**Hand-over note after the customer visit**

The customer welds steel frames and brackets in small cells. The fixtures have outgrown his short robots. He wants a six-axis arc welding robot arm that stands on the floor and carries its own wire feeder, wire spool and torch. We would build 400 a year.

**What it must do**
- Payload 6 kg at the tool flange, torch and holder included. Its centre of mass may lie 50 mm in front of the flange and 50 mm off its axis.
- Reach 1700 mm nominal, from the base axis to the wrist centre.
- Travel, at the bare flange: base ±150°; shoulder 75° back to 105° forward of upright; elbow 140° up to 65° down from a level forearm; forearm roll ±160°; wrist bend ±120°; flange ±300°.
- Speed: 140°/s on base, shoulder and elbow; 380, 220 and 550°/s on the three wrist axes.
- Repeatability ±0.1 mm.
- Welding current 350 A with 1.2 mm wire. No welding current may stray into the arm.

**What it must fit**
- Floor plate with four M16 anchors on a 300 mm square.
- Tool flange to ISO 9409-1-40-4-M6.
- Full 15 kg wire spool, size S300, and a torch with a Euro central plug.
- Control and welding supplies stand in their own cabinets. Robot power, signals and gas enter at the base, and the two electrical plugs must not be interchangeable.

**Site conditions**
- Spatter and grinding dust. Cables in the arm must not snag on fixtures, and a worn length must be replaceable alone.
- His floor limits the complete robot to 260 kg with a full spool.
- The arm must hold its pose when power fails and know its position when power returns.
- A torch collision must stop the robot.

# The design

**What the reach costs at the shoulder**

The shoulder axis stands 170 mm ahead of the base axis and 505 mm above the floor. The upper arm is 765 mm long. The wrist centre lies 740 mm ahead of the elbow axis and 190 mm above it, 764 mm in a straight line. Stretched out, that gives 170 + 765 + 764 = 1,699 mm.

The worst static case is the arm level at full reach. Weight and payload then put about 730 N·m on the shoulder, an estimate to be checked by weighing. Every kilogram at the elbow adds 0.765 × 9.81 = 7.5 N·m, so everything beyond the shoulder is kept light.

**Where feeder and spool ride**

The feeder sits on the elbow, so the torch cable only has to span the forearm. On the turntable it would weigh nothing on the shoulder, but the wire would be pushed past two more joints. At full reach its 11 kg cost about 100 N·m.

The spool cannot join it. With its hub it weighs 16 kg, which adds about 16 × 7.5 = 120 N·m and brings the shoulder to 850 N·m, above the reducer's 784. It therefore hangs on the left of the turntable, where it sweeps a circle of just over 0.4 m radius.

**One arm on one side**

A parallel link would move the elbow drive down to the shoulder and save 12.7 kg at the elbow. But a parallelogram folds flat within 180°, and the elbow must travel 205°. The drive stays in the elbow.

A second upper arm on the left would have to pass outside the shoulder motor, whose end lies 215 mm from the middle plane. So a single arm stands on the right, its section closed against twist except at the pockets by both joints. Its stiffness has to be worked out.

**The three large joints**

Base and shoulder share a cycloidal reducer, size 80, 121:1, rated at 784 N·m. The size 40, at 412 N·m, is too small for the shoulder but suits the elbow.

- Base: 6 N·m × 121 × 0.8 = 581 N·m, taken as 570. The axis is upright, so this only accelerates the arm. The reducer's own bearings carry the robot; the tilting moment, over 730 N·m at rest, has to be checked against their rating.
- Shoulder: 10 × 121 × 0.8 = 968 N·m from the motor. The reducer's 784 sets the limit.
- Elbow: 2.4 × 121 × 0.8 = 232 N·m. Payload and forearm need (6 × 0.94 + 11 × 0.63) × 9.81 = 123 N·m. Feeder and upper elbow add at most about 75.

Pilots centre the joints and a diamond pin beside each sets the angle. Steel plates and washers spread the carrier screws' force on the aluminium arm.

**A wrist with its leads inside**

The forearm roll uses a hollow strain wave unit, 50:1. Its motor stands 42 mm off the axis and drives through a 36/48 spur pair, which leaves an 18 mm bore for the wrist's leads. It gives 0.64 × 50 × 1.33 × 0.6 = 25.5 N·m; with the wrist bent square, payload and wrist need about 11. Its bearing carries (6 × 0.72 + 11 × 0.42) × 9.81 = 88 N·m at rest, and about twice that when accelerating, against 258.

For the wrist bend, a motor in line with the reducer would stick out by its 100 mm length. It lies 151.5 mm back in the fork instead and drives by toothed belt. It gives 0.32 × 80 × 0.6 = 15 N·m. The payload, 171 mm from the axis at worst, needs 10, and the wrist itself about 1.

The flange motor sits inside the wrist body, with its reducer below. The reducer is rated at 7 N·m; the payload needs 6 × 9.81 × 0.05 = 2.9.

**Cables that turn with the arm**

Power, signals and gas lie in a loop round the base's pedestal. The loop rolls half as far as the robot turns. A 36 mm conduit then runs through the hollow upper arm, with a plug at each end, so it can be changed alone. The wrist's four leads share one sleeve and twist over about 410 mm between two clips.

The two sockets at the base differ in shell and key. The station supplies the wire conduit from spool to feeder, the gas hose from elbow to feeder and the welding cable.

**Keeping 350 A out of the arm**

The feeder stands on two acetal bars 20 mm high and a laminate plate that overhangs the steel tray by 7 mm on each side. Terminal and torch socket sit in insulating bushes. A 70 mm² lead joins them, at 350 / 70 = 5 A/mm².

**How the pieces are made**

At 400 sets a year, sand patterns and core boxes suit the hollow bodies. The base is cast iron, and the turntable ductile iron for stiffness close to the axis. Upper arm, elbow, forearm tube, fork and wrist body are aluminium A356. Castings need draft, openings that support the cores, and 3 mm of stock on most machined faces. Seats that share an axis are bored in line, or centred on a bore that is.

Reducer adapters, rings and flanges are turned. Spool bracket, tray and feeder skins are cut and bent from sheet. Motors with brakes, reducers, bearings, seals, plugs, wire drive, torch and collision sensor are bought.

**Stops that cannot take every crash**

The three large axes have padded, dowelled stops about 2° beyond the controller's limits. They are meant to hold the drives' peak torque, at the shoulder 1,960 / 0.119 = 16,500 N; pins, screws and lugs must be calculated for it. They do not absorb a full-speed crash undamaged: the base axis then carries an estimated 390 J. Its stop post should bend but still bar the way, which a crash test must prove, and block and pads are renewed. At the shoulder, the controller's limits and the brakes must act first. Since an encoder fault can defeat those limits, the shoulder's stops must be strengthened until they still bar the arm after a full-speed crash. The energy they must take has to be worked out, and the elbow's likewise.

**Assembly and service**

The base drive is built into the turntable, which is lowered onto the base and bolted from below. Upper arm, elbow with its roll drive, and forearm follow. Then come conduit, spool, feeder and torch. Covers open the belt and the wrist plugs. The price of bolting from below is that the robot must leave the floor before its base reducer can be changed.

**Check against the brief**

- Volume, 400 a year: processes chosen for it; not costed.
- Payload: to be confirmed by weighing, guards included. The shoulder has the least margin, 730 of 784 N·m at rest, on estimated masses and without the guards.
- Reach: 1,699 mm against a nominal 1,700, 0.06% short: met.
- Travel: controller limits are ±170°; 85° back to 120° forward; 155° up to 75° down; ±180°; ±135°; ±360°. Met at the bare flange. How far the torch cable lets the flange turn, and the life of the twisting leads, are to be tested.
- Speed: base, shoulder and elbow need 140 × 121 / 6 = 2,823 rpm. The first two motors are rated near 2,390 and 2,480 but allow 3,500, and the elbow's is rated near 2,980: met in short moves. Wrist bend needs 2,933 rpm of about 2,980 rated: met. Roll and flange need about 4,220 and 4,580 rpm, above their motors' rated speed: the maker must confirm their top speed, then to be tested.
- Repeatability: to be tested.
- Welding current: torch rated 350 A and sockets 400 A; heating in the louvred feeder and the insulation are to be tested.
- Floor, flange, spool and torch interfaces: 18 mm holes on a 300 mm square, four M6 on a 40 mm circle, 50 mm spool hub, Euro socket: met.
- Supplies at the base, with plugs that cannot be crossed (shells 36 and 30, keys 120° apart): met.
- Spatter and dust: covers bedded in sealant, shafts sealed; to be tested. The feeder's louvres and the 2 mm gap under the turntable also admit dust; a filter and a seal must be designed for them. Missed at the spool, which stands open: dust on the wire is drawn into feeder and torch. The spool must have a cover, its clearance and weight to be worked out.
- Cables: snagging, missed in part. The conduit's loops at shoulder and elbow, short leads to two motors and the feeder on the left, the collision sensor's lead, the torch cable and the station's lines lie outside and can still catch. Smooth guards must cover the loops, the leads on the left and the sensor's lead, their clearance and weight to be worked out. Would the buyer accept the torch cable and the station's lines outside? Changing a worn length alone: missed for the flange motor's own leads, which come with the motor; met for the rest. That motor must have short tails, plugged to a separate length before it goes into the wrist body; room for the plugs beside it has to be worked out.
- Mass: 232 kg estimated against 260, without guards, spool cover, dust filter, turntable seal and stronger stops. These may add 28 kg at most; to be added up, then confirmed on the scale with a full spool.
- Power failure: a board in the connector box takes two battery cells, not drawn, that keep the encoder count: met while they last, a time still to be calculated. Every axis motor has a spring-applied brake; the shoulder's must hold 730 / 121 = 6 N·m, to be tested.
- Torch collision: a break contact opens the stop circuit; stopping distance to be tested.

The model that follows still lacks the stronger shoulder stops, the guards, the spool's cover, the feeder's dust filter, the seal under the turntable and the flange motor's separate leads. All six hold up its release, and so does the buyer's answer on the torch cable and the station's lines.

design.py (build123d, millimetres) builds the pieces and their assembly, and ends with product, the parts list, where each made piece names the folder of its shop programs. Its other words: bodies: what moves as one, the first standing still; joins: how the copies of a body hold; joints: a tree, each at 0 in the pose drawn; after: joints that move first; holds_by: the pair that keeps a setting, or hand, or load; couples: gears, screws, belts and cables; springs: their two ends; cables: drawn only; order: each copy with the way it comes from, and how far; show: about six seconds of the product at work; stands: false if it is held, hung or bolted down; mounted: what a wall, door or bench holds; yearly: how many are made in a year; spec: the ratings, loads, sizes and flows of such a product; drives: what moves each axis; tools: tool points with their payload. Part 1 of 6:

FILE: design.py
"""Six-axis arc welding robot, 6 kg at 1700 mm, with wire feeder, spool and torch."""

import functools
import math
from collections import namedtuple

from build123d import *


# ---------------------------------------------------------------- axes
SHOULDER_AHEAD, SHOULDER_HIGH = 170, 505
ARM_LENGTH, ARM_LEAN = 765, 49
ELBOW_RISE, FOREARM_LENGTH, WRIST_LENGTH = 190, 740, 114
CARRIER_SIDE = 95  # from the middle plane to the output faces of J2 and J3
J1_CARRIER_HIGH = 100

STOCK = 3  # on the machined faces of castings
DRAFT = 1.5
LEAD_IN = 0.8
PLAY, WIDE_PLAY = 0.04, 0.12  # of a pilot in its bore, and of a large turned one in a milled seat
TIGHT = 0.015  # of a bearing's inner ring on its journal

FLIP = Rot(180, 0, 0)
NEAR, FAR, AHEAD = Rot(90, 0, 0), Rot(-90, 0, 0), Location(Plane.YZ)  # z toward -y, +y and +x
LOW = (Align.CENTER, Align.CENTER, Align.MIN)

SHOULDER = Pos(SHOULDER_AHEAD, 0, SHOULDER_HIGH)
ARM = SHOULDER * NEAR * Pos(0, 0, CARRIER_SIDE) * Rot(0, 0, 90 + ARM_LEAN)
ELBOW = Pos((ARM * Pos(ARM_LENGTH, 0, -CARRIER_SIDE)).position)
BARREL = Pos(0, 0, ELBOW_RISE) * AHEAD  # J4, in the elbow housing
J4 = ELBOW * BARREL
WRIST = Pos((J4 * Pos(0, 0, FOREARM_LENGTH)).position)
J1_UNIT = Pos(0, 0, J1_CARRIER_HIGH)  # a reducer stands on its output face
ON_ARM = Pos(0, -CARRIER_SIDE, 0) * FAR
J2_UNIT, J3_UNIT = SHOULDER * ON_ARM, ELBOW * ON_ARM

# ---------------------------------------------------------------- screws and holes
PITCH = {3: 0.5, 4: 0.7, 5: 0.8, 6: 1, 8: 1.25, 10: 1.5, 12: 1.75, 16: 2}
CLEAR = {3: 3.4, 4: 4.5, 5: 5.5, 6: 6.6, 8: 9, 10: 11, 12: 13.5, 16: 18}
HEAD = {3: 5.5, 4: 7, 5: 8.5, 6: 10, 8: 13, 10: 16, 12: 18, 16: 24}
KEY = {3: 2.5, 4: 3, 5: 4, 6: 5, 8: 6, 10: 8, 12: 10, 16: 14}

# kind: "drill", "ream" or "tap". A place lies on the face where the hole begins, its z outward.
# sink: a flat seat of that diameter at the place, cut down from that height above it.
Holes = namedtuple("Holes", "kind d depth places blind sink pitch", defaults=(False, None, None))
Seat = namedtuple("Seat", "place steps")  # a stepped bore: (diameter, depth) from its mouth inward


def polar(radius, angle):
    return radius * math.cos(math.radians(angle)), radius * math.sin(math.radians(angle))


def ring(pitch_circle, count, start=0):
    return [polar(pitch_circle / 2, start + k * 360 / count) for k in range(count)]


def corners(x, y):
    return [(x, y), (-x, y), (-x, -y), (x, -y)]


def both_sides(points):
    """A closed outline from its upper half."""
    return [*points, *[(p[0], -p[1], *p[2:]) for p in reversed(points) if p[1]]]


def spots(frame, points, z=0, flip=False):
    return [frame * Pos(x, y, z) * (FLIP if flip else Pos()) for x, y in points]


def tapped(d, depth, places, blind=True, pitch=None):
    return Holes("tap", d, depth, places, blind, None, pitch or PITCH[d])


def passing(d, depth, places, sink=None):
    return Holes("drill", CLEAR[d], depth, places, False, sink)


def reamed(d, depth, places, blind=True):
    return Holes("ream", d, depth, places, blind)


def core_hole(holes):
    """Diameter and depth of the drill that goes before a tap."""
    return round((holes.d - holes.pitch) * 10 + 0.1) / 10, holes.depth + 2 * holes.pitch


# ---------------------------------------------------------------- sketches and features
def outline(points):
    """A polygon; a third number rounds that corner or, if negative, chamfers it."""
    with BuildSketch() as sketch:
        Polygon(*[p[:2] for p in points], align=None)
        for x, y, size in [p for p in points if len(p) > 2 and p[2]]:
            corner = sketch.vertices().sort_by_distance((x, y, 0))[0]
            fillet(corner, size) if size > 0 else chamfer(corner, -size)
    return sketch.sketch


def oblong(x0, x1, y0, y1, radius=0):
    return outline([(x0, y0, radius), (x1, y0, radius), (x1, y1, radius), (x0, y1, radius)])


def discs(d, points=((0, 0),)):
    with BuildSketch() as sketch:
        with Locations(*points):
            Circle(d / 2)
    return sketch.sketch


def inset(sketch, by):
    with BuildSketch() as smaller:
        add(Face(sketch.face().outer_wire().offset_2d(-by)))
    return smaller.sketch


def revolved(profile, place=Pos()):
    """A profile of (radius, height), turned about the z of place."""
    with BuildPart() as body:
        revolve(Plane.XZ * outline(profile), Axis.Z)
    return place * body.part


def prism(sketch, z0, z1, place=Pos(), draft=0, edge=0):
    """The sketch from z0 to z1, narrowing by draft, its far edge rounded."""
    with BuildPart() as body:
        extrude(sketch, abs(z1 - z0), dir=(0, 0, 1), taper=draft)
        if body.part.center().Z * (z1 - z0) < 0:
            mirror(about=Plane.XY, mode=Mode.REPLACE)
        if edge:
            fillet(body.faces().sort_by(Axis.Z)[-1 if z1 > z0 else 0].edges(), edge)
    return place * Pos(0, 0, z0) * body.part


def parted(sketch, z0, z1, place=Pos(), edges=(0, 0), draft=DRAFT):
    """A cast body that narrows both ways from its parting at z = 0."""
    with BuildPart() as body:
        add(prism(sketch, 0, z0, draft=draft, edge=edges[0]))
        add(prism(sketch, 0, z1, draft=draft, edge=edges[1]))
    return place * body.part


def blend(shape, radius):
    """Adds a boss or rib, with a fillet at its root."""
    add(shape)
    fillet(edges(Select.NEW), radius)


def cast_disc(radius, z0, z1, place=Pos(), section=None):
    """A disc, or a section within it, that is cast on edge, parted at x = 0: its faces lie at z0 and z1 where it is thinnest."""
    lean = radius * math.tan(math.radians(DRAFT))
    with BuildPart() as disc:
        add(prism(section or discs(2 * radius), z0 - lean - 1, z1 + lean + 1))
        add(parted(oblong(-radius - 5, radius + 5, z0 - lean, z1 + lean), -radius - 1, radius + 1, AHEAD), mode=Mode.INTERSECT)
    return place * disc.part


def hole_shape(holes):
    r, depth = holes.d / 2, holes.depth
    over = holes.sink[1] if holes.sink else 0.5
    mouth = [(0, over), (holes.sink[0] / 2, over), (holes.sink[0] / 2, 0), (r, 0)] if holes.sink else [(0, over), (r, over)]
    if not holes.blind:
        return revolved([*mouth, (r, -depth - 0.5), (0, -depth - 0.5)])
    d, deep = core_hole(holes) if holes.kind == "tap" else (holes.d - 0.08, depth + 1)
    return revolved([*mouth, (r, -depth), (d / 2, -depth), (d / 2, -deep), (0, -deep - d / 2 * math.tan(math.radians(20)))])


def drill(*table):
    add([place * shape for holes in table for shape in [hole_shape(holes)] for place in holes.places], mode=Mode.SUBTRACT)


def bore(*seats):
    for seat in seats:
        profile, top = [(0, STOCK + 1), (seat.steps[0][0] / 2 + LEAD_IN, STOCK + 1)], 0
        for d, depth in seat.steps:
            profile += [(d / 2 + LEAD_IN, -top), (d / 2, -top - LEAD_IN), (d / 2, -depth)]
            top = depth
        add(revolved([*profile, (0, -top)], seat.place), mode=Mode.SUBTRACT)


def cored(seat, reach=25, through=True):
    """The core that leaves stock in a seat, with its print."""
    profile, top = [(0, reach), (seat.steps[0][0] / 2 - STOCK, reach - 2)], None
    for k, (d, depth) in enumerate(seat.steps):
        floor = -depth - 1 if through and k == len(seat.steps) - 1 else STOCK - depth
        profile += [(d / 2 - STOCK, top)] * (top is not None) + [(d / 2 - STOCK, floor)]
        top = floor
    return revolved([*profile, (0, top)], seat.place)


def cover_core(sketch, deep, edge):
    """The hollow of a cover, with its print beyond the open side."""
    with BuildPart() as core:
        add(prism(sketch, -STOCK, deep, draft=2, edge=edge))
        add(prism(sketch, -STOCK, -STOCK - 20, draft=8))
    return core.part


def notch(point, away_from, width, seat):
    """The floor of a notch for a screw's head, open toward the outside."""
    x, y = point[0] - away_from[0], point[1] - away_from[1]
    with BuildSketch() as floor:
        with Locations(Pos(*point) * Rot(0, 0, math.degrees(math.atan2(y, x))) * Pos(width / 2, 0)):
            SlotCenterToCenter(width, width)
    return Pos(0, 0, seat) * floor.face()


def face_off(sketch, z, place=Pos(), height=STOCK + 1):
    add(prism(sketch, z, z + height, place), mode=Mode.SUBTRACT)


def bend(flat, a, b, angle, thickness, radius):
    """Bends the edge from a to b of a flat whose metal lies on its left. Gives the next flat: x along the edge, y away from it."""
    along = (Vector(*b) - Vector(*a))
    edge = flat * Pos((Vector(*a) + Vector(*b)) / 2) * Rot(0, 0, math.degrees(math.atan2(along.Y, along.X)) + 180)
    centre = thickness + radius if angle > 0 else -radius
    with BuildPart() as corner:
        revolve(Plane.XZ * oblong(-along.length / 2, along.length / 2, 0, thickness), Axis((0, 0, centre), (math.copysign(1, angle), 0, 0)), abs(angle))
    add(edge * corner.part)
    return edge * Pos(0, 0, centre) * Rot(angle, 0, 0) * Pos(0, 0, -centre)


def threads(d, depth, places, pitch=None, male=False):
    return [{"male": male, "d": d, "pitch": pitch or PITCH[d], "from": list(p.position), "to": list((p * Pos(0, 0, -depth)).position)} for p in places]


# ---------------------------------------------------------------- standard parts
@functools.cache
def make_screw(standard, d, length):
    tip = 0.12 * d if d < 5 else 0.6
    shank = [(0, -length), (d / 2, -length, -tip), (d / 2, 0)]
    top = {"ISO4762": d, "ISO7380": 0.55 * d, "ISO4017": 0.64 * d, "ISO4026": 0}[standard]
    with BuildPart() as screw:
        if standard == "ISO4762":
            add(revolved([*shank, (HEAD[d] / 2, 0), (HEAD[d] / 2, top, -0.1 * d), (0, top)]))
        elif standard == "ISO7380":
            r = {3: 2.85, 4: 3.8, 5: 4.75, 6: 5.25}[d]
            add(revolved([*shank, (r, 0), (r, 0.15 * top), (0.8 * r, 0.65 * top), (0.42 * r, top), (0, top)]))
        else:
            add(revolved([*shank, (0, 0)]))
        with BuildSketch(Plane.XY.offset(top)):
            RegularPolygon({"ISO4762": KEY[d], "ISO4017": HEAD[d]}.get(standard, 0.55 * d) / 2, 6, major_radius=False)
        if standard == "ISO4017":
            extrude(amount=-top)
        else:
            extrude(amount=-(0.55 * top or 0.4 * d), mode=Mode.SUBTRACT)
    return screw.part


def make_dowel(d, length):
    with BuildPart() as pin:
        add(revolved([(0, 0), (d / 2, 0, -0.1 * d), (d / 2, length, -0.1 * d), (0, length)]))
    return pin.part


def make_sleeve(inner, outer, length):
    """Spacers, washers and rolls."""
    with BuildPart() as sleeve:
        Cylinder(outer / 2, length, align=LOW)
        Hole(inner / 2)
    return sleeve.part


def make_o_ring(inner, cord):
    with BuildPart() as o_ring:
        Torus((inner + cord) / 2, cord / 2)
    return o_ring.part


def make_lip_seal(d, outer, width):
    r, h = d / 2, (outer - d) / 2
    case = [(0.93, 0), (1, 0.1), (1, 0.9), (0.93, 1), (0.76, 1), (0.72, 0.28)]
    lip = [(0.3, 0.28), (0.3, 0.76), (0.36, 0.88), (0.23, 0.95), (0, 0.72), (0.2, 0.28), (0.22, 0)]
    with BuildPart() as seal:
        add(revolved([(r + a * h, b * width) for a, b in case] + [(r + a * width, b * width) for a, b in lip]))
    return seal.part


def make_bearing_ring(size, outer):
    """One ring of a thin ball bearing; the outer one is drawn with its balls."""
    d, od, width = size
    pitch, ball = (d + od) / 4, (od - d) / 4
    r0, r1 = (pitch + 0.3 * ball, od / 2) if outer else (d / 2, pitch - 0.3 * ball)
    with BuildPart() as race:
        add(revolved([(r0, 0, -0.4), (r1, 0, -0.4), (r1, width, -0.4), (r0, width, -0.4)]))
        with Locations((0, 0, width / 2)):
            Torus(pitch, ball / 2 + (-0.1 if outer else 0.04), mode=Mode.SUBTRACT)
            if outer:
                with PolarLocations(pitch, 24):
                    Sphere(ball / 2)
    return race.part


DOWEL_D, DOWEL_LONG = 10, 20  # of the reducers' outputs; half of it is pressed in
# Where a pilot centres two pieces, the pin beside it only sets their angle, and so has a diamond head.
# head: its diameter over the lands; wide: its width across them; over: by so much at most the r6 shank is over its size
Diamond = namedtuple("Diamond", "d length head land wide over")
CARRIER_PIN, FLANGE_PIN = Diamond(DOWEL_D, DOWEL_LONG, 9.97, 2, 8, 0.028), Diamond(6, 12, 5.99, 1.2, 5, 0.023)
LOCK_WASHER = {3: (3.2, 5.5, 0.45), 4: (4.3, 7, 0.5), 5: (5.3, 9, 0.6), 6: (6.4, 10, 0.7), 8: (8.4, 13, 0.8)}  # serrated and conical, pressed flat under a head
STOP_DOWEL_LONG, STOP_DOWEL_IN, STOP_DOWEL_OVER = 30, 20, 0.015  # ISO 8734, hardened; so much of it is pressed into the casting; m6 is up to so much over its size
ARM_DOWEL_D, STOP_DOWEL_PLAY = 8, 0.1  # under the stops of J2 and J3; every stop and the dog slip on and off their dowels
PLUG_D, PLUG_PITCH, PLUG_LENGTH = 10, 1, 8  # grease plugs, DIN 906 M10 x 1
EYE_THREAD, EYE_SHANK = 10, 17  # DIN 580 M10
FITTING_D, FITTING_PITCH, NUT_THICK = 16, 1.5, 8
CAST_GROMMET = 32  # the hole for a split grommet in a cast wall; the leads pass through it with their plugs on
GROMMET_BEAD, GROMMET_BEAD_WIDE = 1.5, 5  # the sealing bead round its waist, as moulded: the hole presses it flat
ELBOW_WAYS, J2_WAYS = [(0, -4.5, 7), (4.5, 2.5, 6), (-4.5, 2.5, 7)], [(0, 3.5, 10), (0, -5.5, 6)]  # x, y and diameter of their passages
CLINCH, CLINCH_SHANK = {3: (4.2, 6.3, 1.5), 4: (5.4, 7.9, 2), 5: (6.4, 8.7, 2)}, 0.9  # self-clinching nuts: hole, body, height
BONDED_BORE, BONDED_WEB, BONDED_D, BONDED_T, BONDED_LIP = 6.7, 8.25, 11, 1, 0.15  # bonded seal M6
Lug = namedtuple("Lug", "hole palm t end tube wire")
EARTH_LUG, WELDING_LUG = Lug(6.4, 10, 1.7, 18, 5.5, 3.8), Lug(13, 24, 4, 44, 17, 12.5)  # 6 mm2 for M6, 70 mm2 for M12
EARTH_WASHER = (6.4, 14, 1.5)  # conical spring washer DIN 6796, pressed flat
GAS_HOSE, GAS_STEM, GAS_PORT = 6, 20, Pos(0, -FITTING_D / 2, -16) * NEAR


def make_diamond_pin(size):
    """Its shank is pressed in below z = 0. Its head bears on two lands, toward +y and -y, and is free along x."""
    r, half, lead = (size.d + size.over) / 2, size.length / 2, -0.1 * size.d
    with BuildPart() as pin:
        add(revolved([(0, 0), (size.head / 2, 0), (size.head / 2, half, lead), (0, half)]))
        extrude(outline(both_sides([(size.wide / 2, 0), (size.land / 2, r), (-size.land / 2, r), (-size.wide / 2, 0)])), half, both=True, mode=Mode.INTERSECT)
        add(revolved([(0, -half), (r, -half, lead), (r, 0), (0, 0)]))
    return pin.part


def make_grommet(hole, wall, ways):
    r, lip = hole / 2, hole / 2 + 1.5
    bead = [(r, (GROMMET_BEAD_WIDE - wall) / 2), (r + GROMMET_BEAD, -wall / 2, 1), (r, (-GROMMET_BEAD_WIDE - wall) / 2)]
    with BuildPart() as grommet:
        add(revolved([(0, 2), (lip, 2, 0.8), (lip, 0, 0.4), (r, 0), *bead, (r, -wall), (lip, -wall, 0.4), (lip, -wall - 2, 0.8), (0, -wall - 2)]))
        drill(*[Holes("drill", d, wall + 4, [Pos(x, y, 2)]) for x, y, d in ways])
    return grommet.part


def make_clinch_nut(d):
    hole, body, high = CLINCH[d]
    with BuildPart() as nut:
        add(revolved([(d / 2, -CLINCH_SHANK), (hole / 2, -CLINCH_SHANK), (hole / 2, 0), (body / 2, 0), (body / 2, high), (d / 2, high)]))
    return nut.part


def clinch_holes(d, t, places):
    """Their places lie on the side of the nuts' bodies."""
    return Holes("drill", CLINCH[d][0], t, places)


def make_bonded_lip():
    r, web = BONDED_BORE / 2, BONDED_WEB / 2 - 0.01
    half = [(r, 0.3 * BONDED_T), (0.75 * r + 0.25 * web, -BONDED_LIP), ((r + web) / 2, -BONDED_LIP), (web, 0)]
    with BuildPart() as lip:
        add(revolved([*half, *[(x, BONDED_T - z) for x, z in reversed(half)]]))
    return lip.part


def make_lug(size):
    tube, barrel = Pos(0, 0, size.tube / 2) * AHEAD, 0.45 * size.end
    with BuildPart() as lug:
        extrude(oblong(-size.palm / 2, barrel + 3, -size.palm / 2, size.palm / 2, 0.45 * size.palm), size.t)
        add(prism(discs(size.tube - 0.02), barrel, size.end, tube))
        add(prism(discs(size.wire), barrel + 2, size.end, tube), mode=Mode.SUBTRACT)
        Hole(size.hole / 2)
    return lug.part


def lug_mouth(size):
    return Pos(size.end, 0, size.tube / 2) * AHEAD


def make_eye_bolt():
    with BuildPart() as eye:
        add(revolved([(0, -EYE_SHANK), (EYE_THREAD / 2, -EYE_SHANK, -0.6), (EYE_THREAD / 2, 0), (12.5, 0), (12.5, 3), (8, 8), (0, 8)]))
        with Locations(Pos(0, 0, 24) * NEAR):
            Torus(17.5, 5)
    return eye.part


SOCKET_FLANGE, SOCKET_TAIL, SOCKET_PLAY = 3, 12, 0.5


def make_socket(d, flange, length, key=0, screw_hole=CLEAR[3]):
    """A round panel socket with a square flange; the key in its mouth stands at that angle."""
    with BuildPart() as socket:
        extrude(oblong(-flange / 2, flange / 2, -flange / 2, flange / 2, 3), SOCKET_FLANGE)
        add(revolved([(0, -SOCKET_TAIL), (d / 2 - 0.2, -SOCKET_TAIL), (d / 2 - 0.2, 0), (d / 2, 0), (d / 2, length, -0.6), (d / 2 - 2, length), (d / 2 - 2, 4), (0, 4)]))
        extrude(Pos(0, 0, 4) * discs(1.6, ring(0.5 * d, 8)), length - 6)
        extrude(Pos(0, 0, 4) * Rot(0, 0, key) * oblong(-1, 1, d / 2 - 3.5, d / 2 - 1), length - 5)
        drill(Holes("drill", screw_hole, SOCKET_FLANGE, spots(Pos(), socket_holes(flange), SOCKET_FLANGE)))
    return socket.part


def socket_holes(flange):
    return corners(flange / 2 - 3.5, flange / 2 - 3.5)


def make_extension(length, across=14, neck=2):
    """Takes the place of a grease plug, and holds the plug at its far end."""
    with BuildPart() as pipe:
        with BuildSketch(Plane.XY.offset(neck)):
            RegularPolygon(across / 2, 6, major_radius=False)
        extrude(amount=length - neck)
        add(revolved([(0, -PLUG_LENGTH), (PLUG_D / 2, -PLUG_LENGTH, -0.6), (PLUG_D / 2, neck), (0, neck)]))
        Hole(3)
        add(prism(discs(PLUG_D), length - PLUG_LENGTH - 2, length), mode=Mode.SUBTRACT)
    return pipe.part


def make_fitting(across, length, stem, passage, sides=6):
    """A bulkhead fitting as it sits in a wall: head outside, stem inside."""
    with BuildPart() as fitting:
        with BuildSketch():
            RegularPolygon(across / 2, sides, major_radius=False) if sides else Circle(across / 2)
        extrude(amount=0.45 * length)
        add(revolved([(0, -stem), (FITTING_D / 2, -stem), (FITTING_D / 2, 0), (0.42 * across, 0), (0.42 * across, length, -1), (0, length)]))
        if passage:
            Hole(passage / 2)
    return fitting.part


def make_gas_coupling():
    """Its stem ends in a swivel with the hose's port at its side."""
    with BuildPart() as coupling:
        add(make_fitting(19, 14, GAS_STEM, 0))
        add([prism(discs(4), GAS_PORT.position.Z - 1, 14), prism(discs(GAS_HOSE), -FITTING_D / 2, 0, GAS_PORT)], mode=Mode.SUBTRACT)
    return coupling.part


CONDUIT_D, GLAND_SIDE, GLAND_HOLES, GLAND_BORE, GLAND_PLATE = 36, 52, corners(20, 20), 30, 5


def make_conduit_flange():
    with BuildPart() as flange:
        extrude(oblong(-GLAND_SIDE / 2, GLAND_SIDE / 2, -GLAND_SIDE / 2, GLAND_SIDE / 2, 4), GLAND_PLATE)
        Cylinder(CONDUIT_D / 2 + 3, GLAND_PLATE + 5, align=LOW)
        drill(Holes("drill", GLAND_BORE, GLAND_PLATE, spots(Pos(), [(0, 0)], GLAND_PLATE), sink=(CONDUIT_D + 1, 6)),
              passing(5, GLAND_PLATE, spots(Pos(), GLAND_HOLES, GLAND_PLATE)))
    return flange.part


# The arm's harness ends in a plug under each conduit flange. The socket's shell is set in the wall from outside
HARNESS_SHELL, HARNESS_INSERT, HARNESS_FLANGE, HARNESS_MATED, HARNESS_TAIL = 40, 36, 2, 10, 18


def harness_insert(play):
    with BuildSketch() as keyed:
        Circle(HARNESS_INSERT / 2 - play)
        add(oblong(-1.5 - play, 1.5 + play, HARNESS_INSERT / 2 - 1.5 - play, HARNESS_INSERT), mode=Mode.SUBTRACT)
    return keyed.sketch


def make_harness_socket():
    with BuildPart() as socket:
        extrude(oblong(-GLAND_SIDE / 2, GLAND_SIDE / 2, -GLAND_SIDE / 2, GLAND_SIDE / 2, 4), HARNESS_FLANGE)
        add(prism(discs(HARNESS_SHELL - 0.2), 0, -HARNESS_TAIL, edge=1))
        add(prism(harness_insert(0), -HARNESS_MATED, HARNESS_FLANGE), mode=Mode.SUBTRACT)
        drill(passing(5, HARNESS_FLANGE, spots(Pos(), GLAND_HOLES, HARNESS_FLANGE)))
    return socket.part


def make_harness_plug():
    """The conduit flange bears on its shoulder. Its contacts are left out"""
    with BuildPart() as plug:
        add(prism(harness_insert(0.1), -HARNESS_MATED, HARNESS_FLANGE))
        add(prism(discs(GLAND_BORE - 0.2), HARNESS_FLANGE, HARNESS_FLANGE + GLAND_PLATE))
    return plug.part


CLIP_HIGH, CLIP_HOLES, CLIP_EAR = 25, [(0, -31), (0, 31)], 8


def make_conduit_clip(cap):
    """Foot or cap; they part at the conduit's middle."""
    low, top = (CLIP_HIGH, CLIP_HIGH + CLIP_EAR) if cap else (0, CLIP_HIGH)
    with BuildPart() as clip:
        add(prism(oblong(-10, 10, -38, 38, 4), low, top))
        with Locations(Pos(0, 0, CLIP_HIGH) * AHEAD):
            if cap:
                Cylinder(CONDUIT_D / 2 + 4, 20, 180, align=(Align.CENTER, Align.MIN, Align.CENTER))
            Cylinder(CONDUIT_D / 2 + 0.2, 24, mode=Mode.SUBTRACT)
        drill(passing(6, top - low, spots(Pos(), CLIP_HOLES, top)))
    return clip.part


# Rubber-lined P-clip: it lies on z = 0, round a bundle along y, with its screw toward +x.
BUNDLE_D, P_CLIP_WIDE, P_CLIP_T, P_CLIP_RUBBER, P_CLIP_SCREW, P_CLIP_END = 13, 12, 0.8, 1.5, 14, 20
P_CLIP_AXIS, P_CLIP_LEGS = BUNDLE_D / 2 + P_CLIP_RUBBER + P_CLIP_T, 2 * P_CLIP_T


def make_p_clip_band():
    loop = [(0, P_CLIP_AXIS)]
    with BuildPart() as band:
        with BuildSketch(Plane.XZ):
            add([discs(2 * P_CLIP_AXIS, loop), oblong(0, P_CLIP_END, 0, P_CLIP_LEGS)])
            add(discs(2 * (P_CLIP_AXIS - P_CLIP_T), loop), mode=Mode.SUBTRACT)
        extrude(amount=P_CLIP_WIDE / 2, both=True)
        fillet(band.edges().filter_by(Axis.Z).group_by(Axis.X)[-1], 0.4 * P_CLIP_WIDE)
        drill(Holes("drill", 5.3, P_CLIP_LEGS, [Pos(P_CLIP_SCREW, 0, P_CLIP_LEGS)]))
    return band.part


def make_p_clip_rubber():
    wide = P_CLIP_WIDE + 2
    return Pos(0, wide / 2, P_CLIP_AXIS) * NEAR * make_sleeve(BUNDLE_D, BUNDLE_D + 2 * P_CLIP_RUBBER, wide)


# ---------------------------------------------------------------- servo motors
# The flange's face lies on z = 0, the shaft points to +z, key and plugs to +x.
# plug: how far its sockets or lead outlets stand out; end_screw: thread and depth in the shaft's end.
END_SCREW = 6  # in the shafts that carry an input gear
Servo = namedtuple("Servo", "name side pilot pilot_high pitch_circle screw plate shaft shaft_length key stator brake encoder grams plug end_screw", defaults=(None, None))
SERVO_1500 = Servo("AC servo motor 1.5 kW, 6 N m, 3500 rpm at most, 220 V, flange 130", 130, 110, 5, 145, 8, 14, 22, 55, 6, 100, 35, 30, 8000, end_screw=(END_SCREW, 14))
SERVO_2600 = SERVO_1500._replace(name="AC servo motor 2.6 kW, 10 N m, 3500 rpm at most, 220 V, flange 130", stator=135, grams=11000)
SERVO_750 = Servo("AC servo motor 750 W, 2.4 N m, 220 V, flange 80", 80, 70, 3, 90, 6, 9, 19, 35, 6, 92, 34, 26, 3400, end_screw=(END_SCREW, 14))
SERVO_200 = Servo("AC servo motor 200 W, 0.64 N m, 220 V, flange 60", 60, 50, 3, 70, 5, 7, 14, 25, 5, 62, 30, 23, 1300)
SERVO_100 = Servo("AC servo motor 100 W, 0.32 N m, 220 V, flange 40", 40, 30, 2.5, 46, 4, 5, 8, 25, 3, 56, 26, 18, 620, 5)
SERVO_J6 = SERVO_100._replace(name=SERVO_100.name + ", flying leads 300 with plugs", plug=2, end_screw=(3, 8))


def servo_holes(servo):
    return ring(servo.pitch_circle, 4, 45)


def servo_section(servo):
    """Square, with its corners hollowed for the screws' heads."""
    half, free = servo.side / 2, servo_holes(servo)[0][0] - HEAD[servo.screw] / 2 - 0.5
    quarter = [(half, free, 1), (free, free, HEAD[servo.screw] / 2), (free, half, 1)]
    return outline([(*tuple(Vector(x, y).rotate(Axis.Z, turn))[:2], r) for turn in (0, 90, 180, 270) for x, y, r in quarter])


def servo_plugs(servo):
    """The mouths of the plugs for power with brake, and for the encoder."""
    high = servo.plug or 0.18 * servo.side
    encoder = servo.stator + servo.brake + servo.encoder / 2
    return Pos(servo.side / 2 + high, 0, 0.2 * servo.side - servo.stator) * AHEAD, Pos(0.38 * servo.side + high, 0, -encoder) * AHEAD


def add_plug(servo, mouth, reach):
    d = min(0.26 * servo.side, 0.7 * servo.encoder)
    add(prism(discs(d), -reach, 0, mouth))
    add(prism(oblong(-0.56 * d, 0.56 * d, -0.56 * d, 0.56 * d, 1), -reach, -0.55 * reach + 1, mouth))


def key_height(servo):
    return servo.shaft / 2 + 0.4 * servo.key


def make_servo_stator(servo):
    half = servo.side / 2
    with BuildPart() as stator:
        add(prism(outline([(x, y, -0.04 * servo.side) for x, y in corners(half, half)]), -servo.plate, 0))
        add(prism(servo_section(servo), -servo.stator, -servo.plate))
        Cylinder((servo.pilot - PLAY) / 2, servo.pilot_high, align=LOW)
        add_plug(servo, servo_plugs(servo)[0], servo_plugs(servo)[0].position.X - half + 1)
        add(prism(discs(0.52 * servo.side), 0.12 * servo.side - servo.stator, -0.2 * servo.side), mode=Mode.SUBTRACT)
        Hole(servo.shaft / 2 + 0.03)
        drill(passing(servo.screw, servo.plate - 0.5, spots(Pos(), servo_holes(servo))))
    return stator.part


def make_servo_rotor(servo):
    r, magnet = servo.shaft / 2, 0.25 * servo.side
    front, rear, tail = -0.2 * servo.side - 0.2, 0.12 * servo.side - servo.stator + 0.2, -servo.stator - servo.brake - servo.encoder / 2
    with BuildPart() as rotor:
        add(revolved([(0, tail), (r, tail), (r, rear), (magnet, rear), (magnet, front), (r, front), (r, servo.shaft_length, -0.5), (0, servo.shaft_length)]))
        with BuildSketch(Plane.YZ):  # parallel key, DIN 6885 A
            with Locations((0, 0.62 * servo.shaft_length)):
                SlotOverall(0.6 * servo.shaft_length, servo.key, rotation=90)
        extrude(amount=key_height(servo))
        if servo.end_screw:
            d, deep = servo.end_screw
            add(prism(discs(d), servo.shaft_length - deep, servo.shaft_length), mode=Mode.SUBTRACT)
    return rotor.part


def make_servo_brake(servo):
    with BuildPart() as brake:
        add(prism(inset(servo_section(servo), 0.5), -servo.stator - servo.brake, -servo.stator))
        extrude(discs(servo.shaft + 0.6), -servo.stator - servo.brake, mode=Mode.SUBTRACT)
    return brake.part


def make_servo_encoder(servo):
    r, top = 0.38 * servo.side, -servo.stator - servo.brake
    with BuildPart() as encoder:
        add(revolved([(0, top - servo.encoder), (r, top - servo.encoder, 0.06 * servo.side), (r, top), (0, top)]))
        add_plug(servo, servo_plugs(servo)[1], servo_plugs(servo)[1].position.X - r + 2)
        add(prism(discs(servo.shaft + 0.6), top - servo.encoder / 2 - 0.5, top), mode=Mode.SUBTRACT)
    return encoder.part


def keyed_bore(servo):
    with BuildSketch() as sketch:
        Circle(servo.shaft / 2)
        add(oblong(0, key_height(servo) + 0.2, -servo.key / 2, servo.key / 2))
    return sketch.sketch


# ---------------------------------------------------------------- cycloidal reducers of J1 to J3
# The carrier's face lies on z = 0, and the motor at z = motor.
Cycloidal = namedtuple("Cycloidal", "name carrier pilot flange flange_from flange_to length pitch_circle bolts bolt motor seal grams dowel")
CLUSTER = [(62, -25.5), (62, -8.5), (62, 8.5), (62, 25.5), (44, 12), (44, -12)]
CLUSTER_ANGLES = (60, 180, 300)
SIZE_80 = Cycloidal("cycloidal reducer, two-stage, size 80, 121 to 1, 784 N m", 160, 190, 222, 30, 54, 84, 204,
                    [polar(r, a + turn) for turn in CLUSTER_ANGLES for r, a in CLUSTER], 10, 110, (40, 62, 7), 13100, [(62, 0)])
SIZE_40 = Cycloidal("cycloidal reducer, two-stage, size 40, 121 to 1, 412 N m", 128, 160, 190, 24, 44, 65, 175,
                    [(x, y) for y in (-39, 39) for x in (-27, 0, 27)], 12, 99, (30, 47, 7), 9300, [(48, 0)])
CYCLOIDAL_RATIO, CASE_SCREWS, CARRIER_THREAD, CARRIER_RECESS = 121, 16, 22, 4
RING_FACE = 7  # from the carrier's face to the face of the housing
MOTOR_WALL, MOTOR_RECESS = 22, 6.5
CORD, GROOVE_DEEP, GROOVE_WIDE, GROOVE_AT = 3, 2.4, 4, 8  # O-ring on the case's pilot
FACE_RING = 52  # bore of the O-ring under the carrier, between its grease way and its screws


def carrier_groove(seat):
    """The floor of the groove for the O-ring under a carrier."""
    return seat.place * Pos(0, 0, -CARRIER_RECESS - GROOVE_DEEP)


def cut_carrier_groove(seat):
    r = (FACE_RING + CORD) / 2
    add(revolved([(r - GROOVE_WIDE / 2, 0), (r + GROOVE_WIDE / 2, 0), (r + GROOVE_WIDE / 2, CORD), (r - GROOVE_WIDE / 2, CORD)], carrier_groove(seat)), mode=Mode.SUBTRACT)


def dowel_holes(places):
    return reamed(DOWEL_D, DOWEL_LONG / 2, places)


def stop_dowel_holes(places, d=DOWEL_D):
    return reamed(d, STOP_DOWEL_IN, places)


def stop_dowel_seats(places, d=DOWEL_D):
    """In the stop that stands on the dowels."""
    return reamed(d + STOP_DOWEL_PLAY, STOP_DOWEL_LONG - STOP_DOWEL_IN + 2, places)


def case_holes(unit):
    return ring(unit.pitch_circle, CASE_SCREWS, 180 / CASE_SCREWS)


def make_cycloidal_case(unit):
    r, p, f, groove = unit.carrier / 2 + 0.05, (unit.pilot - PLAY) / 2, unit.flange / 2, unit.flange_to + GROOVE_AT
    with BuildPart() as case:
        add(revolved([(r, 10), (p, 10, -1), (p, unit.flange_from), (f, unit.flange_from, -1), (f, unit.flange_to, -1), (p, unit.flange_to),
                      (p, groove - GROOVE_WIDE / 2), (p - GROOVE_DEEP, groove - GROOVE_WIDE / 2), (p - GROOVE_DEEP, groove + GROOVE_WIDE / 2), (p, groove + GROOVE_WIDE / 2),
                      (p, unit.length, -1), (r, unit.length), (r, unit.length - 16), (r - 6, unit.length - 16), (r - 6, 28), (r, 28)]))  # the pin ring lies between the main bearings
        drill(passing(8, unit.flange_to - unit.flange_from, spots(Pos(), case_holes(unit), unit.flange_to)))
    return case.part


def make_cycloidal_carrier(unit):
    r, hole = (unit.carrier - PLAY) / 2, unit.seal[0] / 2 + 0.05
    with BuildPart() as carrier:
        add(revolved([(hole, 0), (r, 0, -1), (r, 27.9), (r - 6.5, 27.9), (r - 6.5, unit.length - 15.9), (r, unit.length - 15.9), (r, unit.length - 1), (hole, unit.length - 1)]))
        extrude(discs(unit.bolt, unit.bolts), CARRIER_THREAD, mode=Mode.SUBTRACT)
        extrude(discs(DOWEL_D, unit.dowel), DOWEL_LONG / 2 + 2, mode=Mode.SUBTRACT)
    return carrier.part


GEAR_FLOOR = 8


def make_input_gear(unit, servo):
    """Drawn in the motor's frame."""
    with BuildPart() as gear:
        add(revolved([(0, MOTOR_RECESS), (unit.seal[0] / 2, MOTOR_RECESS, -0.4), (unit.seal[0] / 2, unit.motor - 30, -1), (0, unit.motor - 30)]))
        extrude(keyed_bore(servo), servo.shaft_length, mode=Mode.SUBTRACT)
        drill(passing(END_SCREW, GEAR_FLOOR, spots(Pos(), [(0, 0)], servo.shaft_length + GEAR_FLOOR), sink=(14, 40)))
    return gear.part


def motor_on(frame, unit):
    return frame * Pos(0, 0, unit.motor) * FLIP * Rot(0, 0, 180)


def case_seat(frame, unit):
    return Seat(frame * Pos(0, 0, RING_FACE) * FLIP, [(unit.flange + 2, unit.flange_to - RING_FACE), (unit.pilot, unit.motor - MOTOR_WALL - RING_FACE)])


def motor_seat(frame, unit, servo):
    return Seat(frame * Pos(0, 0, unit.motor), [(servo.pilot, MOTOR_RECESS), (unit.seal[1], MOTOR_RECESS + unit.seal[2] + 0.5), (unit.seal[1] - 8, MOTOR_WALL)])


def datum_bore(frame, unit):
    """The way through the motor's wall. It is bored in line with the case's seat, and the motor's seat is centred on it."""
    return Seat(frame * Pos(0, 0, unit.motor - MOTOR_WALL) * FLIP, [(unit.seal[1] - 8, MOTOR_WALL + STOCK)])


def seal_place(frame, unit):
    return frame * Pos(0, 0, unit.motor - MOTOR_RECESS - 0.5) * FLIP


def motor_holes(frame, unit, servo, fill_angle=-15):
    """The threads for the motor, and for the plug through which the reducer is filled."""
    return [tapped(servo.screw, 1.75 * servo.screw, spots(frame, servo_holes(servo), unit.motor)),
            tapped(PLUG_D, MOTOR_WALL, spots(frame, [polar(servo.side / 2 + 14, fill_angle)], unit.motor), False, PLUG_PITCH)]


# ---------------------------------------------------------------- base
FOOT_HALF, FOOT_LOW, FOOT_TOP, FOOT_PAD = 186, 6, 24, 120
ANCHORS = corners(150, 150)  # four M16 on a 300 square
DRUM_R, DRUM_TOP, DRUM_WALL, DRUM_FLOOR = 181, 202, 8, 26
PEDESTAL_R, PEDESTAL_PLATE, HOLLOW_R = 92, 22, 80
NECK_X, NECK_HALF, NECK_TOP = -187, 103, 175
WINDOW_HALF, WINDOW_LOW, WINDOW_TOP = 76, 42, 150
REAR = Pos(NECK_X, 0, 0) * Rot(0, 0, 180) * AHEAD  # the neck's face: x across, y up
BOX_HOLES = [(x, z) for x in (-92, 92) for z in (34, 160)]
EARTH = REAR * Pos(-10, 35, 0)  # on the bare face, inside the box and in line with its hatch
RIM_LUGS, LUG_THICK = ring(332, 4, 18), 8  # over the weep holes; the casting is screwed down by them
STOP_HIGH, STOP_HOLES_HALF, STOP_DOWELS_HALF, STOP_PAD_HALF = 189, 34, 17, 50
J1_MARK, J1_PIN, MARK_LUG = Rot(0, 0, -50) * Pos(172, 0, 0), 5, 16  # at zero a pin passes through the turntable's disc into the rim
INSIDE_SCREWS_R, JAW_SCREWS_HALF = 160, 26  # the outermost threads in the drum leave room for a tap's holder beside its wall
SHELF_LOW, SHELF_RIBS = 145, [polar(INSIDE_SCREWS_R, a) for a in (82, 146)]  # ribs under the harness shelf
FLOOR_PAD = Rot(0, 0, 205) * Pos(INSIDE_SCREWS_R - JAW_SCREWS_HALF, 0, DRUM_FLOOR + 2)  # under the clamp at the fixed end of the harness's loop
BASE_SEAT = Seat(J1_UNIT * Pos(0, 0, CARRIER_RECESS), [(SIZE_80.carrier, CARRIER_RECESS)])
BOLT_FACE = J1_CARRIER_HIGH - PEDESTAL_PLATE
J1_CARRIER = J1_UNIT * Rot(0, 0, 60)  # the drain passes between two groups of its screws
SUMP_D, SUMP_FLOOR = 24, 84
DRAIN, DRAIN_PIPE = Rot(0, 0, 180) * Pos(PEDESTAL_R + 0.6, 0, SUMP_FLOOR + 5) * AHEAD, 100  # a pipe brings its plug out into the connector box
BASE_HOLES = {
    "anchors": passing(16, FOOT_TOP - 2, spots(Pos(), ANCHORS, FOOT_TOP - 2), sink=(36, 4)),
    "pins": Holes("ream", 8, FOOT_TOP, spots(Pos(), [(170, 110), (-110, -170)], 0, True)),  # they locate the robot on its plinth
    "lugs": passing(5, LUG_THICK + STOCK, spots(Pos(), RIM_LUGS, DRUM_TOP + STOCK)),
    "weep": passing(5, DRUM_FLOOR - FOOT_LOW + 4, spots(Pos(), RIM_LUGS, FOOT_LOW, True)),
    "carrier": passing(SIZE_80.bolt, PEDESTAL_PLATE, spots(J1_CARRIER, SIZE_80.bolts)),
    "grease way": Holes("drill", PLUG_D - PLUG_PITCH, PEDESTAL_R - SUMP_D / 4, [DRAIN]),
    "drain": tapped(PLUG_D, PLUG_LENGTH + 3, [DRAIN], pitch=PLUG_PITCH),
    "earth": tapped(6, 11, [EARTH]),
    "box": tapped(5, 10, spots(REAR, BOX_HOLES)),
    "stop": tapped(12, 20, spots(REAR, [(-STOP_HOLES_HALF, STOP_HIGH), (STOP_HOLES_HALF, STOP_HIGH)])),
    "stop dowels": stop_dowel_holes(spots(REAR, [(-STOP_DOWELS_HALF, STOP_HIGH), (STOP_DOWELS_HALF, STOP_HIGH)])),
    "dowel": dowel_holes(spots(J1_CARRIER, SIZE_80.dowel)),
    "mark": reamed(J1_PIN, 8, [J1_MARK * Pos(0, 0, DRUM_TOP)]),
    "shelf": tapped(5, 11, spots(Pos(), SHELF_RIBS, SHELF_LOW)),
    "clamp": tapped(5, 13, spots(FLOOR_PAD, [(-JAW_SCREWS_HALF, 0), (JAW_SCREWS_HALF, 0)])),
}


def foot_pads():
    with BuildSketch() as pads:
        with Locations(*corners(FOOT_HALF - FOOT_PAD / 2, FOOT_HALF - FOOT_PAD / 2)):
            RectangleRounded(FOOT_PAD - 1, FOOT_PAD - 1, 20)
    return pads.sketch


@functools.cache
def base_casting():
    """The body with its stock, and the rooms that the cores take."""
    top, lean = DRUM_TOP + STOCK, DRUM_TOP * math.tan(math.radians(1))
    with BuildPart() as body:
        add(prism(oblong(-FOOT_HALF, FOOT_HALF, -FOOT_HALF, FOOT_HALF, 20), FOOT_LOW, FOOT_TOP, draft=DRAFT, edge=2))
        add([prism(pad, FOOT_LOW, -STOCK, draft=3) for pad in foot_pads().faces()])
        add(revolved([(0, FOOT_LOW), (DRUM_R, FOOT_LOW), (DRUM_R - lean, top), (0, top)]))
        blend(prism(oblong(NECK_X - STOCK - 2.5, -100, -NECK_HALF - 3, NECK_HALF + 3, 8), FOOT_LOW, NECK_TOP, draft=1), 5)
        add(prism(oblong(NECK_X - STOCK + 0.6, -150, -STOP_PAD_HALF, STOP_PAD_HALF, 3), NECK_TOP, DRUM_TOP, draft=1))
    hollow = revolved([(0, -25), (HOLLOW_R + 1, -25), (HOLLOW_R + 4, FOOT_LOW), (HOLLOW_R, BOLT_FACE - STOCK, 4), (0, BOLT_FACE - STOCK)])
    inner, crown = DRUM_R - DRUM_WALL, J1_CARRIER_HIGH + CARRIER_RECESS + STOCK
    with BuildPart() as room:
        add(revolved([(0, J1_CARRIER_HIGH + STOCK), (SIZE_80.carrier / 2 - STOCK, J1_CARRIER_HIGH + STOCK), (SIZE_80.carrier / 2 - STOCK, crown), (PEDESTAL_R, crown),
                      (PEDESTAL_R + 3, DRUM_FLOOR, 8), (inner, DRUM_FLOOR, 8), (inner - lean - 0.5, top + 30), (0, top + 30)]))
        add(prism(oblong(-200, -160, -STOP_HOLES_HALF - 12, STOP_HOLES_HALF + 12, 4), WINDOW_TOP + 12, top), mode=Mode.SUBTRACT)  # boss for the stop's screws
        extrude([notch(p, (0, 0), 13, DRUM_TOP - LUG_THICK) for p in RIM_LUGS], LUG_THICK + STOCK, mode=Mode.SUBTRACT)
        extrude(notch(tuple((J1_MARK * Pos(-4, 0, 0)).position)[:2], (0, 0), 13, DRUM_TOP - MARK_LUG), MARK_LUG + STOCK, mode=Mode.SUBTRACT)
        extrude([notch(p, (0, 0), 16, FOOT_LOW) for p in SHELF_RIBS], SHELF_LOW - FOOT_LOW, mode=Mode.SUBTRACT)
        add(prism(oblong(-50, 50, -13, 13), -5, 0, FLOOR_PAD), mode=Mode.SUBTRACT)
        add(prism(oblong(-WINDOW_HALF, WINDOW_HALF, WINDOW_LOW, WINDOW_TOP, 12), -55, 15, REAR))
    return body.part, room.part, hollow


def make_base():
    body, *cores = base_casting()
    with BuildPart() as base:
        add(body)
        add(cores, mode=Mode.SUBTRACT)
        face_off(discs(600), 0, FLIP)
        face_off(discs(2 * HOLLOW_R - 10), -BOLT_FACE, FLIP)
        face_off(discs(600), DRUM_TOP)
        face_off(discs(2 * PEDESTAL_R + 6), J1_CARRIER_HIGH + CARRIER_RECESS)
        face_off(oblong(-120, 120, -10, 220), 0, REAR, 10)
        face_off(discs(SUMP_D), SUMP_FLOOR, height=PEDESTAL_PLATE)
        bore(BASE_SEAT)
        cut_carrier_groove(BASE_SEAT)
        drill(*BASE_HOLES.values())
    return base.part


# Shelf on which the upper leg of the harness's loop glides
SHELF_T, SHELF_RADII, SHELF_ARC = 3, (116, 168), (65, 205)


def make_harness_shelf():
    first, last = SHELF_ARC
    with BuildPart() as shelf:
        with BuildSketch() as band:
            with BuildLine():
                for r in SHELF_RADII:
                    CenterArc((0, 0), r, first, last - first)
                for angle in SHELF_ARC:
                    Line(*[polar(r, angle) for r in SHELF_RADII])
            make_face()
            fillet(band.vertices(), 10)
        extrude(amount=SHELF_T, dir=(0, 0, 1))
        drill(passing(5, SHELF_T, spots(Pos(), SHELF_RIBS, SHELF_T)))
    return shelf.part


# Connector box: its rear panel lies on z = 0, and it opens toward +z. Its top and bottom are plates, welded on all round and dressed flush.
# The hatch in that panel leads to the earth screw, the J1 drain and the backs of the sockets
BOX_T, BOX_HALF, BOX_LOW, BOX_DEEP = 3, 81, 19, 66
BOX_TALL = NECK_TOP - BOX_LOW
BOX = Pos(NECK_X - BOX_DEEP, 0, BOX_LOW + BOX_TALL / 2) * AHEAD
HATCH_HALF, BOX_LID_HALF, BOX_LID_HOLES, BOX_LID = (58, 70), (74, 76), corners(66, 56), BOX * Pos(0, 0, -BOX_T)
# Power and signals differ in shell and key, so that the cabinet's cables cannot be crossed. Their flanges lie inside, and they stay on the harness when the box comes off.
MAIN_SOCKET, SIGNAL_SOCKET, SIGNAL_KEY = (36, 46, 18), (30, 40, 18), 120  # shell, flange, length; on the far side
BOX_SIDE = Pos(BOX_HALF, 0, BOX_DEEP / 2) * Rot(0, 90, 0)
BOX_SOCKETS, BOX_GAS = spots(BOX_SIDE, [(0, -38), (0, 38)]), BOX_SIDE * Rot(0, 0, -90)
SOCKET_SEATS = [BOX * p * Pos(0, 0, -BOX_T - SOCKET_FLANGE) for p in BOX_SOCKETS]
BOARD_LENGTH, BOARD_WIDTH, BOARD_R, BOARD_T, BOARD_LIFT = 90, 76, 3, 1.6, 7.5  # encoder battery board
BOARD_HOLES, BOARD_PLUG, CELL_X, CELL_Y = corners(40, 33), (38, 0), 12, 11
CELL_PEGS = [(CELL_X - back, side * CELL_Y + across) for side in (1, -1) for back, across in ((2.75, -6), (49.25, 6))]  # of two AA holders
BOARD = Pos(0, 0, BOX_T + BOARD_LIFT)  # on the lid
BOARD_THREADS = tapped(3, BOX_T, spots(Pos(), BOARD_HOLES, BOX_T), False)
BOX_TABLE = {
    "sockets": passing(3, BOX_T, [p for place, size in zip(BOX_SOCKETS, (MAIN_SOCKET, SIGNAL_SOCKET)) for p in spots(place, socket_holes(size[1]))]),
    "lid": tapped(4, BOX_T, spots(Pos(), BOX_LID_HOLES, 0, True), False),
}
BOX_ENDS = [Pos(0, y, 0) * NEAR for y in (BOX_TALL / 2, BOX_T - BOX_TALL / 2)]


def make_box_end():
    """Its ears close the bends of the box's feet."""
    t = BOX_T
    half = [(BOX_HALF, 0, 2 * t), (BOX_HALF, BOX_DEEP - t, t), (BOX_HALF + 3 * t, BOX_DEEP - t), (BOX_HALF + 3 * t, BOX_DEEP)]
    with BuildPart() as end:
        extrude(outline([*half, *[(-x, *rest) for x, *rest in reversed(half)]]), t)
    return end.part


def make_connector_box():
    t, x, y = BOX_T, BOX_HALF - 2 * BOX_T, BOX_TALL / 2 - BOX_T
    with BuildPart() as box:
        with BuildSketch():
            Rectangle(2 * x, 2 * y)
            RectangleRounded(2 * HATCH_HALF[0], 2 * HATCH_HALF[1], 8, mode=Mode.SUBTRACT)
        extrude(amount=t)
        for turn in (Pos(), Rot(0, 0, 180)):
            side = bend(turn, (x, -y), (x, y), 90, t, t)
            extrude(side * oblong(-y, y, 0, BOX_DEEP - 4 * t), t)
            foot = bend(side, (y, BOX_DEEP - 4 * t), (-y, BOX_DEEP - 4 * t), -90, t, t)
            extrude(foot * outline([(-y, 0), (y, 0), (y, NECK_HALF - BOX_HALF - t, 4), (-y, NECK_HALF - BOX_HALF - t, 4)]), t)
        drill(passing(5, t, [BOX.inverse() * p * Pos(0, 0, t) for p in BASE_HOLES["box"].places]), Holes("drill", FITTING_D + 0.3, t, [BOX_GAS]),
              *[Holes("drill", size[0] + SOCKET_PLAY, t, [place]) for place, size in zip(BOX_SOCKETS, (MAIN_SOCKET, SIGNAL_SOCKET))], *BOX_TABLE.values())
    return box.part


def make_box_lid():
    with BuildPart() as lid:
        with BuildSketch():
            RectangleRounded(2 * BOX_LID_HALF[0], 2 * BOX_LID_HALF[1], 6)
        extrude(amount=BOX_T)
        drill(passing(4, BOX_T, spots(Pos(), BOX_LID_HOLES, BOX_T)), BOARD_THREADS)
    return lid.part

def make_battery_board():
    with BuildPart() as board:
        with BuildSketch():
            RectangleRounded(BOARD_LENGTH, BOARD_WIDTH, BOARD_R)
            add([discs(3.2, BOARD_HOLES), discs(2.6, CELL_PEGS)], mode=Mode.SUBTRACT)
        extrude(amount=BOARD_T)
    return board.part


# The stops are met about 2 degrees beyond the controller's limits. Their ends lie parallel to the dog or lug that meets them, and carry a pad.
# The pads take a bump at teaching speed, and the dowelled stops the drives' peak torque. In a crash of J1 at full speed (390 J) the soft post bends over, at about 30 kN,
# and still bars the dog, which bears twice that; block and pads are then renewed.
PAD_WIDE, PAD_HIGH, PAD_THICK, OVERRUN = 24, 22, 12, 2


def stop_outline(x, half, slant):
    """A stop from above: its middle lies at x, and it widens away from the axis."""
    flare = PAD_WIDE / 2 * math.tan(math.radians(slant))
    return outline(both_sides([(x - PAD_WIDE / 2, half - flare, 1), (x + PAD_WIDE / 2, half + flare, 1)]))


def stop_ends(x, half, slant, z):
    return [Pos(x, side * half, z) * Rot(0, 0, side * slant) * face for side, face in ((-1, NEAR), (1, FAR))]


def make_stop_pad():
    with BuildPart() as pad:
        Box(PAD_WIDE, PAD_HIGH, PAD_THICK, align=LOW)
    return pad.part


# Stop block of J1, with its post: x runs back from the neck's face, z = 0 is its underside.
STOP_THICK, STOP_R, STOP_SEAT, POST_HIGH = 26, 229, 33, 24  # the post stays well below the dog's tongue, whose seat is left as cast
POST = (STOP_R + NECK_X, 8, 8.5)  # middle, half thickness, slant
STOP_LENGTH = POST[0] + PAD_WIDE / 2
STOP = Pos(NECK_X, 0, STOP_HIGH - STOP_THICK / 2) * Rot(0, 0, 180)
STOP_OUTLINE = oblong(0, STOP_LENGTH, -STOP_PAD_HALF + 3, STOP_PAD_HALF - 3, 3)
STOP_HOLES = passing(12, STOP_SEAT, spots(AHEAD, [(-STOP_HOLES_HALF, STOP_THICK / 2), (STOP_HOLES_HALF, STOP_THICK / 2)], STOP_SEAT), sink=(20, STOP_LENGTH - STOP_SEAT))
STOP_DOWELS = stop_dowel_seats(spots(AHEAD, [(-STOP_DOWELS_HALF, STOP_THICK / 2), (STOP_DOWELS_HALF, STOP_THICK / 2)], 0, True))
POST_ENDS = stop_ends(*POST, STOP_THICK + POST_HIGH - PAD_HIGH / 2 - 1)


def make_stop_block():
    with BuildPart() as block:
        extrude(STOP_OUTLINE, STOP_THICK)
        add(prism(stop_outline(*POST), STOP_THICK, STOP_THICK + POST_HIGH))
        drill(STOP_HOLES, STOP_DOWELS)
    return block.part


# Stops of J2 and J3: x points away from the axis
ARM_STOP_HALF, ARM_STOP_SLANT, ARM_STOP_HIGH, ARM_STOP_SEAT, ARM_STOP_SCREWS, ARM_STOP_DOWEL = 26, 25, 24, 13, [(1, -15), (1, 15)], [(2, 0)]
ARM_STOP_OUTLINE, ARM_STOP_ENDS = stop_outline(0, ARM_STOP_HALF, ARM_STOP_SLANT), stop_ends(0, ARM_STOP_HALF, ARM_STOP_SLANT, ARM_STOP_HIGH / 2)
ARM_STOP_HOLES = {"screws": passing(10, ARM_STOP_SEAT, spots(Pos(), ARM_STOP_SCREWS, ARM_STOP_SEAT), sink=(17.5, ARM_STOP_HIGH - ARM_STOP_SEAT)),
                  "dowel": stop_dowel_seats(spots(Pos(), ARM_STOP_DOWEL, 0, True), ARM_DOWEL_D)}
J2_RANGE, J3_RANGE, J2_LUG, J3_LUG = (-85, 120), (-155, 75), -36, 154  # the lugs' angles count from the upper arm's length


def arm_stops(frame, radius, *lugs):
    """lugs: the angles at which the arm's lug stands at the ends of the range, each with the way in which it overruns."""
    return [frame * NEAR * Rot(0, 0, angle + way * (OVERRUN + ARM_STOP_SLANT)) * Pos(radius, 0, CARRIER_SIDE - RING_FACE) for angle, way in lugs]


def stop_holes(stops):
    return {"stop": tapped(10, 19, [p for stop in stops for p in spots(stop, ARM_STOP_SCREWS)]),
            "stop dowel": stop_dowel_holes([p for stop in stops for p in spots(stop, ARM_STOP_DOWEL)], ARM_DOWEL_D)}


def make_arm_stop():
    with BuildPart() as stop:
        extrude(ARM_STOP_OUTLINE, ARM_STOP_HIGH)
        drill(*ARM_STOP_HOLES.values())
    return stop.part


# ---------------------------------------------------------------- turntable
DISC_R, DISC_LOW, DISC_TOP, DISC_FLOOR = 192, 204, 228, 222
BODY_HALF, BODY_R, BODY_BACK, BODY_WALL = 112, 172, 7, 10
BODY_KNEE, BODY_RAKE, BODY_REAR, STEP_TOP = 292, 32, -150, 451
BODY_SIDE = [(BODY_REAR, 210), (290, 210), (290, 440), (56, 440), (20, STEP_TOP), (-19, STEP_TOP, 6), (-23, 421, 8), (-131, 339, 25), (BODY_REAR, 312, 25)]
SHOULDER_R, SHOULDER_FREE = 130, 136
RING_NEAR, SHOULDER_FAR = CARRIER_SIDE - RING_FACE, SIZE_80.motor - CARRIER_SIDE
SADDLE = [(2, 440), (100, 372), (196, 358), (230, 400), (SHOULDER_AHEAD, SHOULDER_HIGH), (46, 520)]
WELL = [(-122, 290), (70, 290), (70, 431), (54, 461), (42, 465), (42, 545), (-122, 545)]  # the J1 motor and its gear lift out through it
WELL_HALF = 72
TAB_HALF, TAB_OUT, TAB_HOLE, J2_TAB = 17, 15, 8, (10, SHOULDER_R + 7)  # at the zero of J2 or J3 a pin passes through its tab into the upper arm
J2_STOP_R = 119
J2_STOPS = arm_stops(SHOULDER, J2_STOP_R, (90 + J2_LUG - J2_RANGE[0], 1), (90 + J2_LUG - J2_RANGE[1], -1))
OUTLET = [(-67, 250, 5), (34, 250, 5), (78, 292, 5), (12, 354, 5), (-67, 307, 5)]  # the harness leaves through this boss
OUTLET_FACE, OUTLET_WALL, PLATE_T = 170, 14, 3
OUTLET_HOLES = [(-58, 259), (30, 258), (67, 292), (11, 344), (-58, 302)]
_slant = math.degrees(math.atan2(OUTLET[3][1] - OUTLET[2][1], OUTLET[3][0] - OUTLET[2][0])) - 90
OUTLET_GLAND = NEAR * Pos((OUTLET[2][0] + OUTLET[3][0]) / 2, (OUTLET[2][1] + OUTLET[3][1]) / 2, BODY_HALF - 4) * Rot(0, 0, _slant) * Rot(0, 90 - DRAFT, 0) * Pos(-34, 0, 0)
HOOD_X, HOOD_HALF, HOOD_LOW, HOOD_TOP = -153, 52, 230, 306  # cover over the rising harness
HOOD = Pos(HOOD_X, 0, (HOOD_LOW + HOOD_TOP) / 2) * Rot(0, 0, 180) * AHEAD
HOOD_HOLES = [(-45, -8), (45, -8)]
J2_OUTLET = Pos(55, BODY_HALF, 335) * FAR  # leads of J2
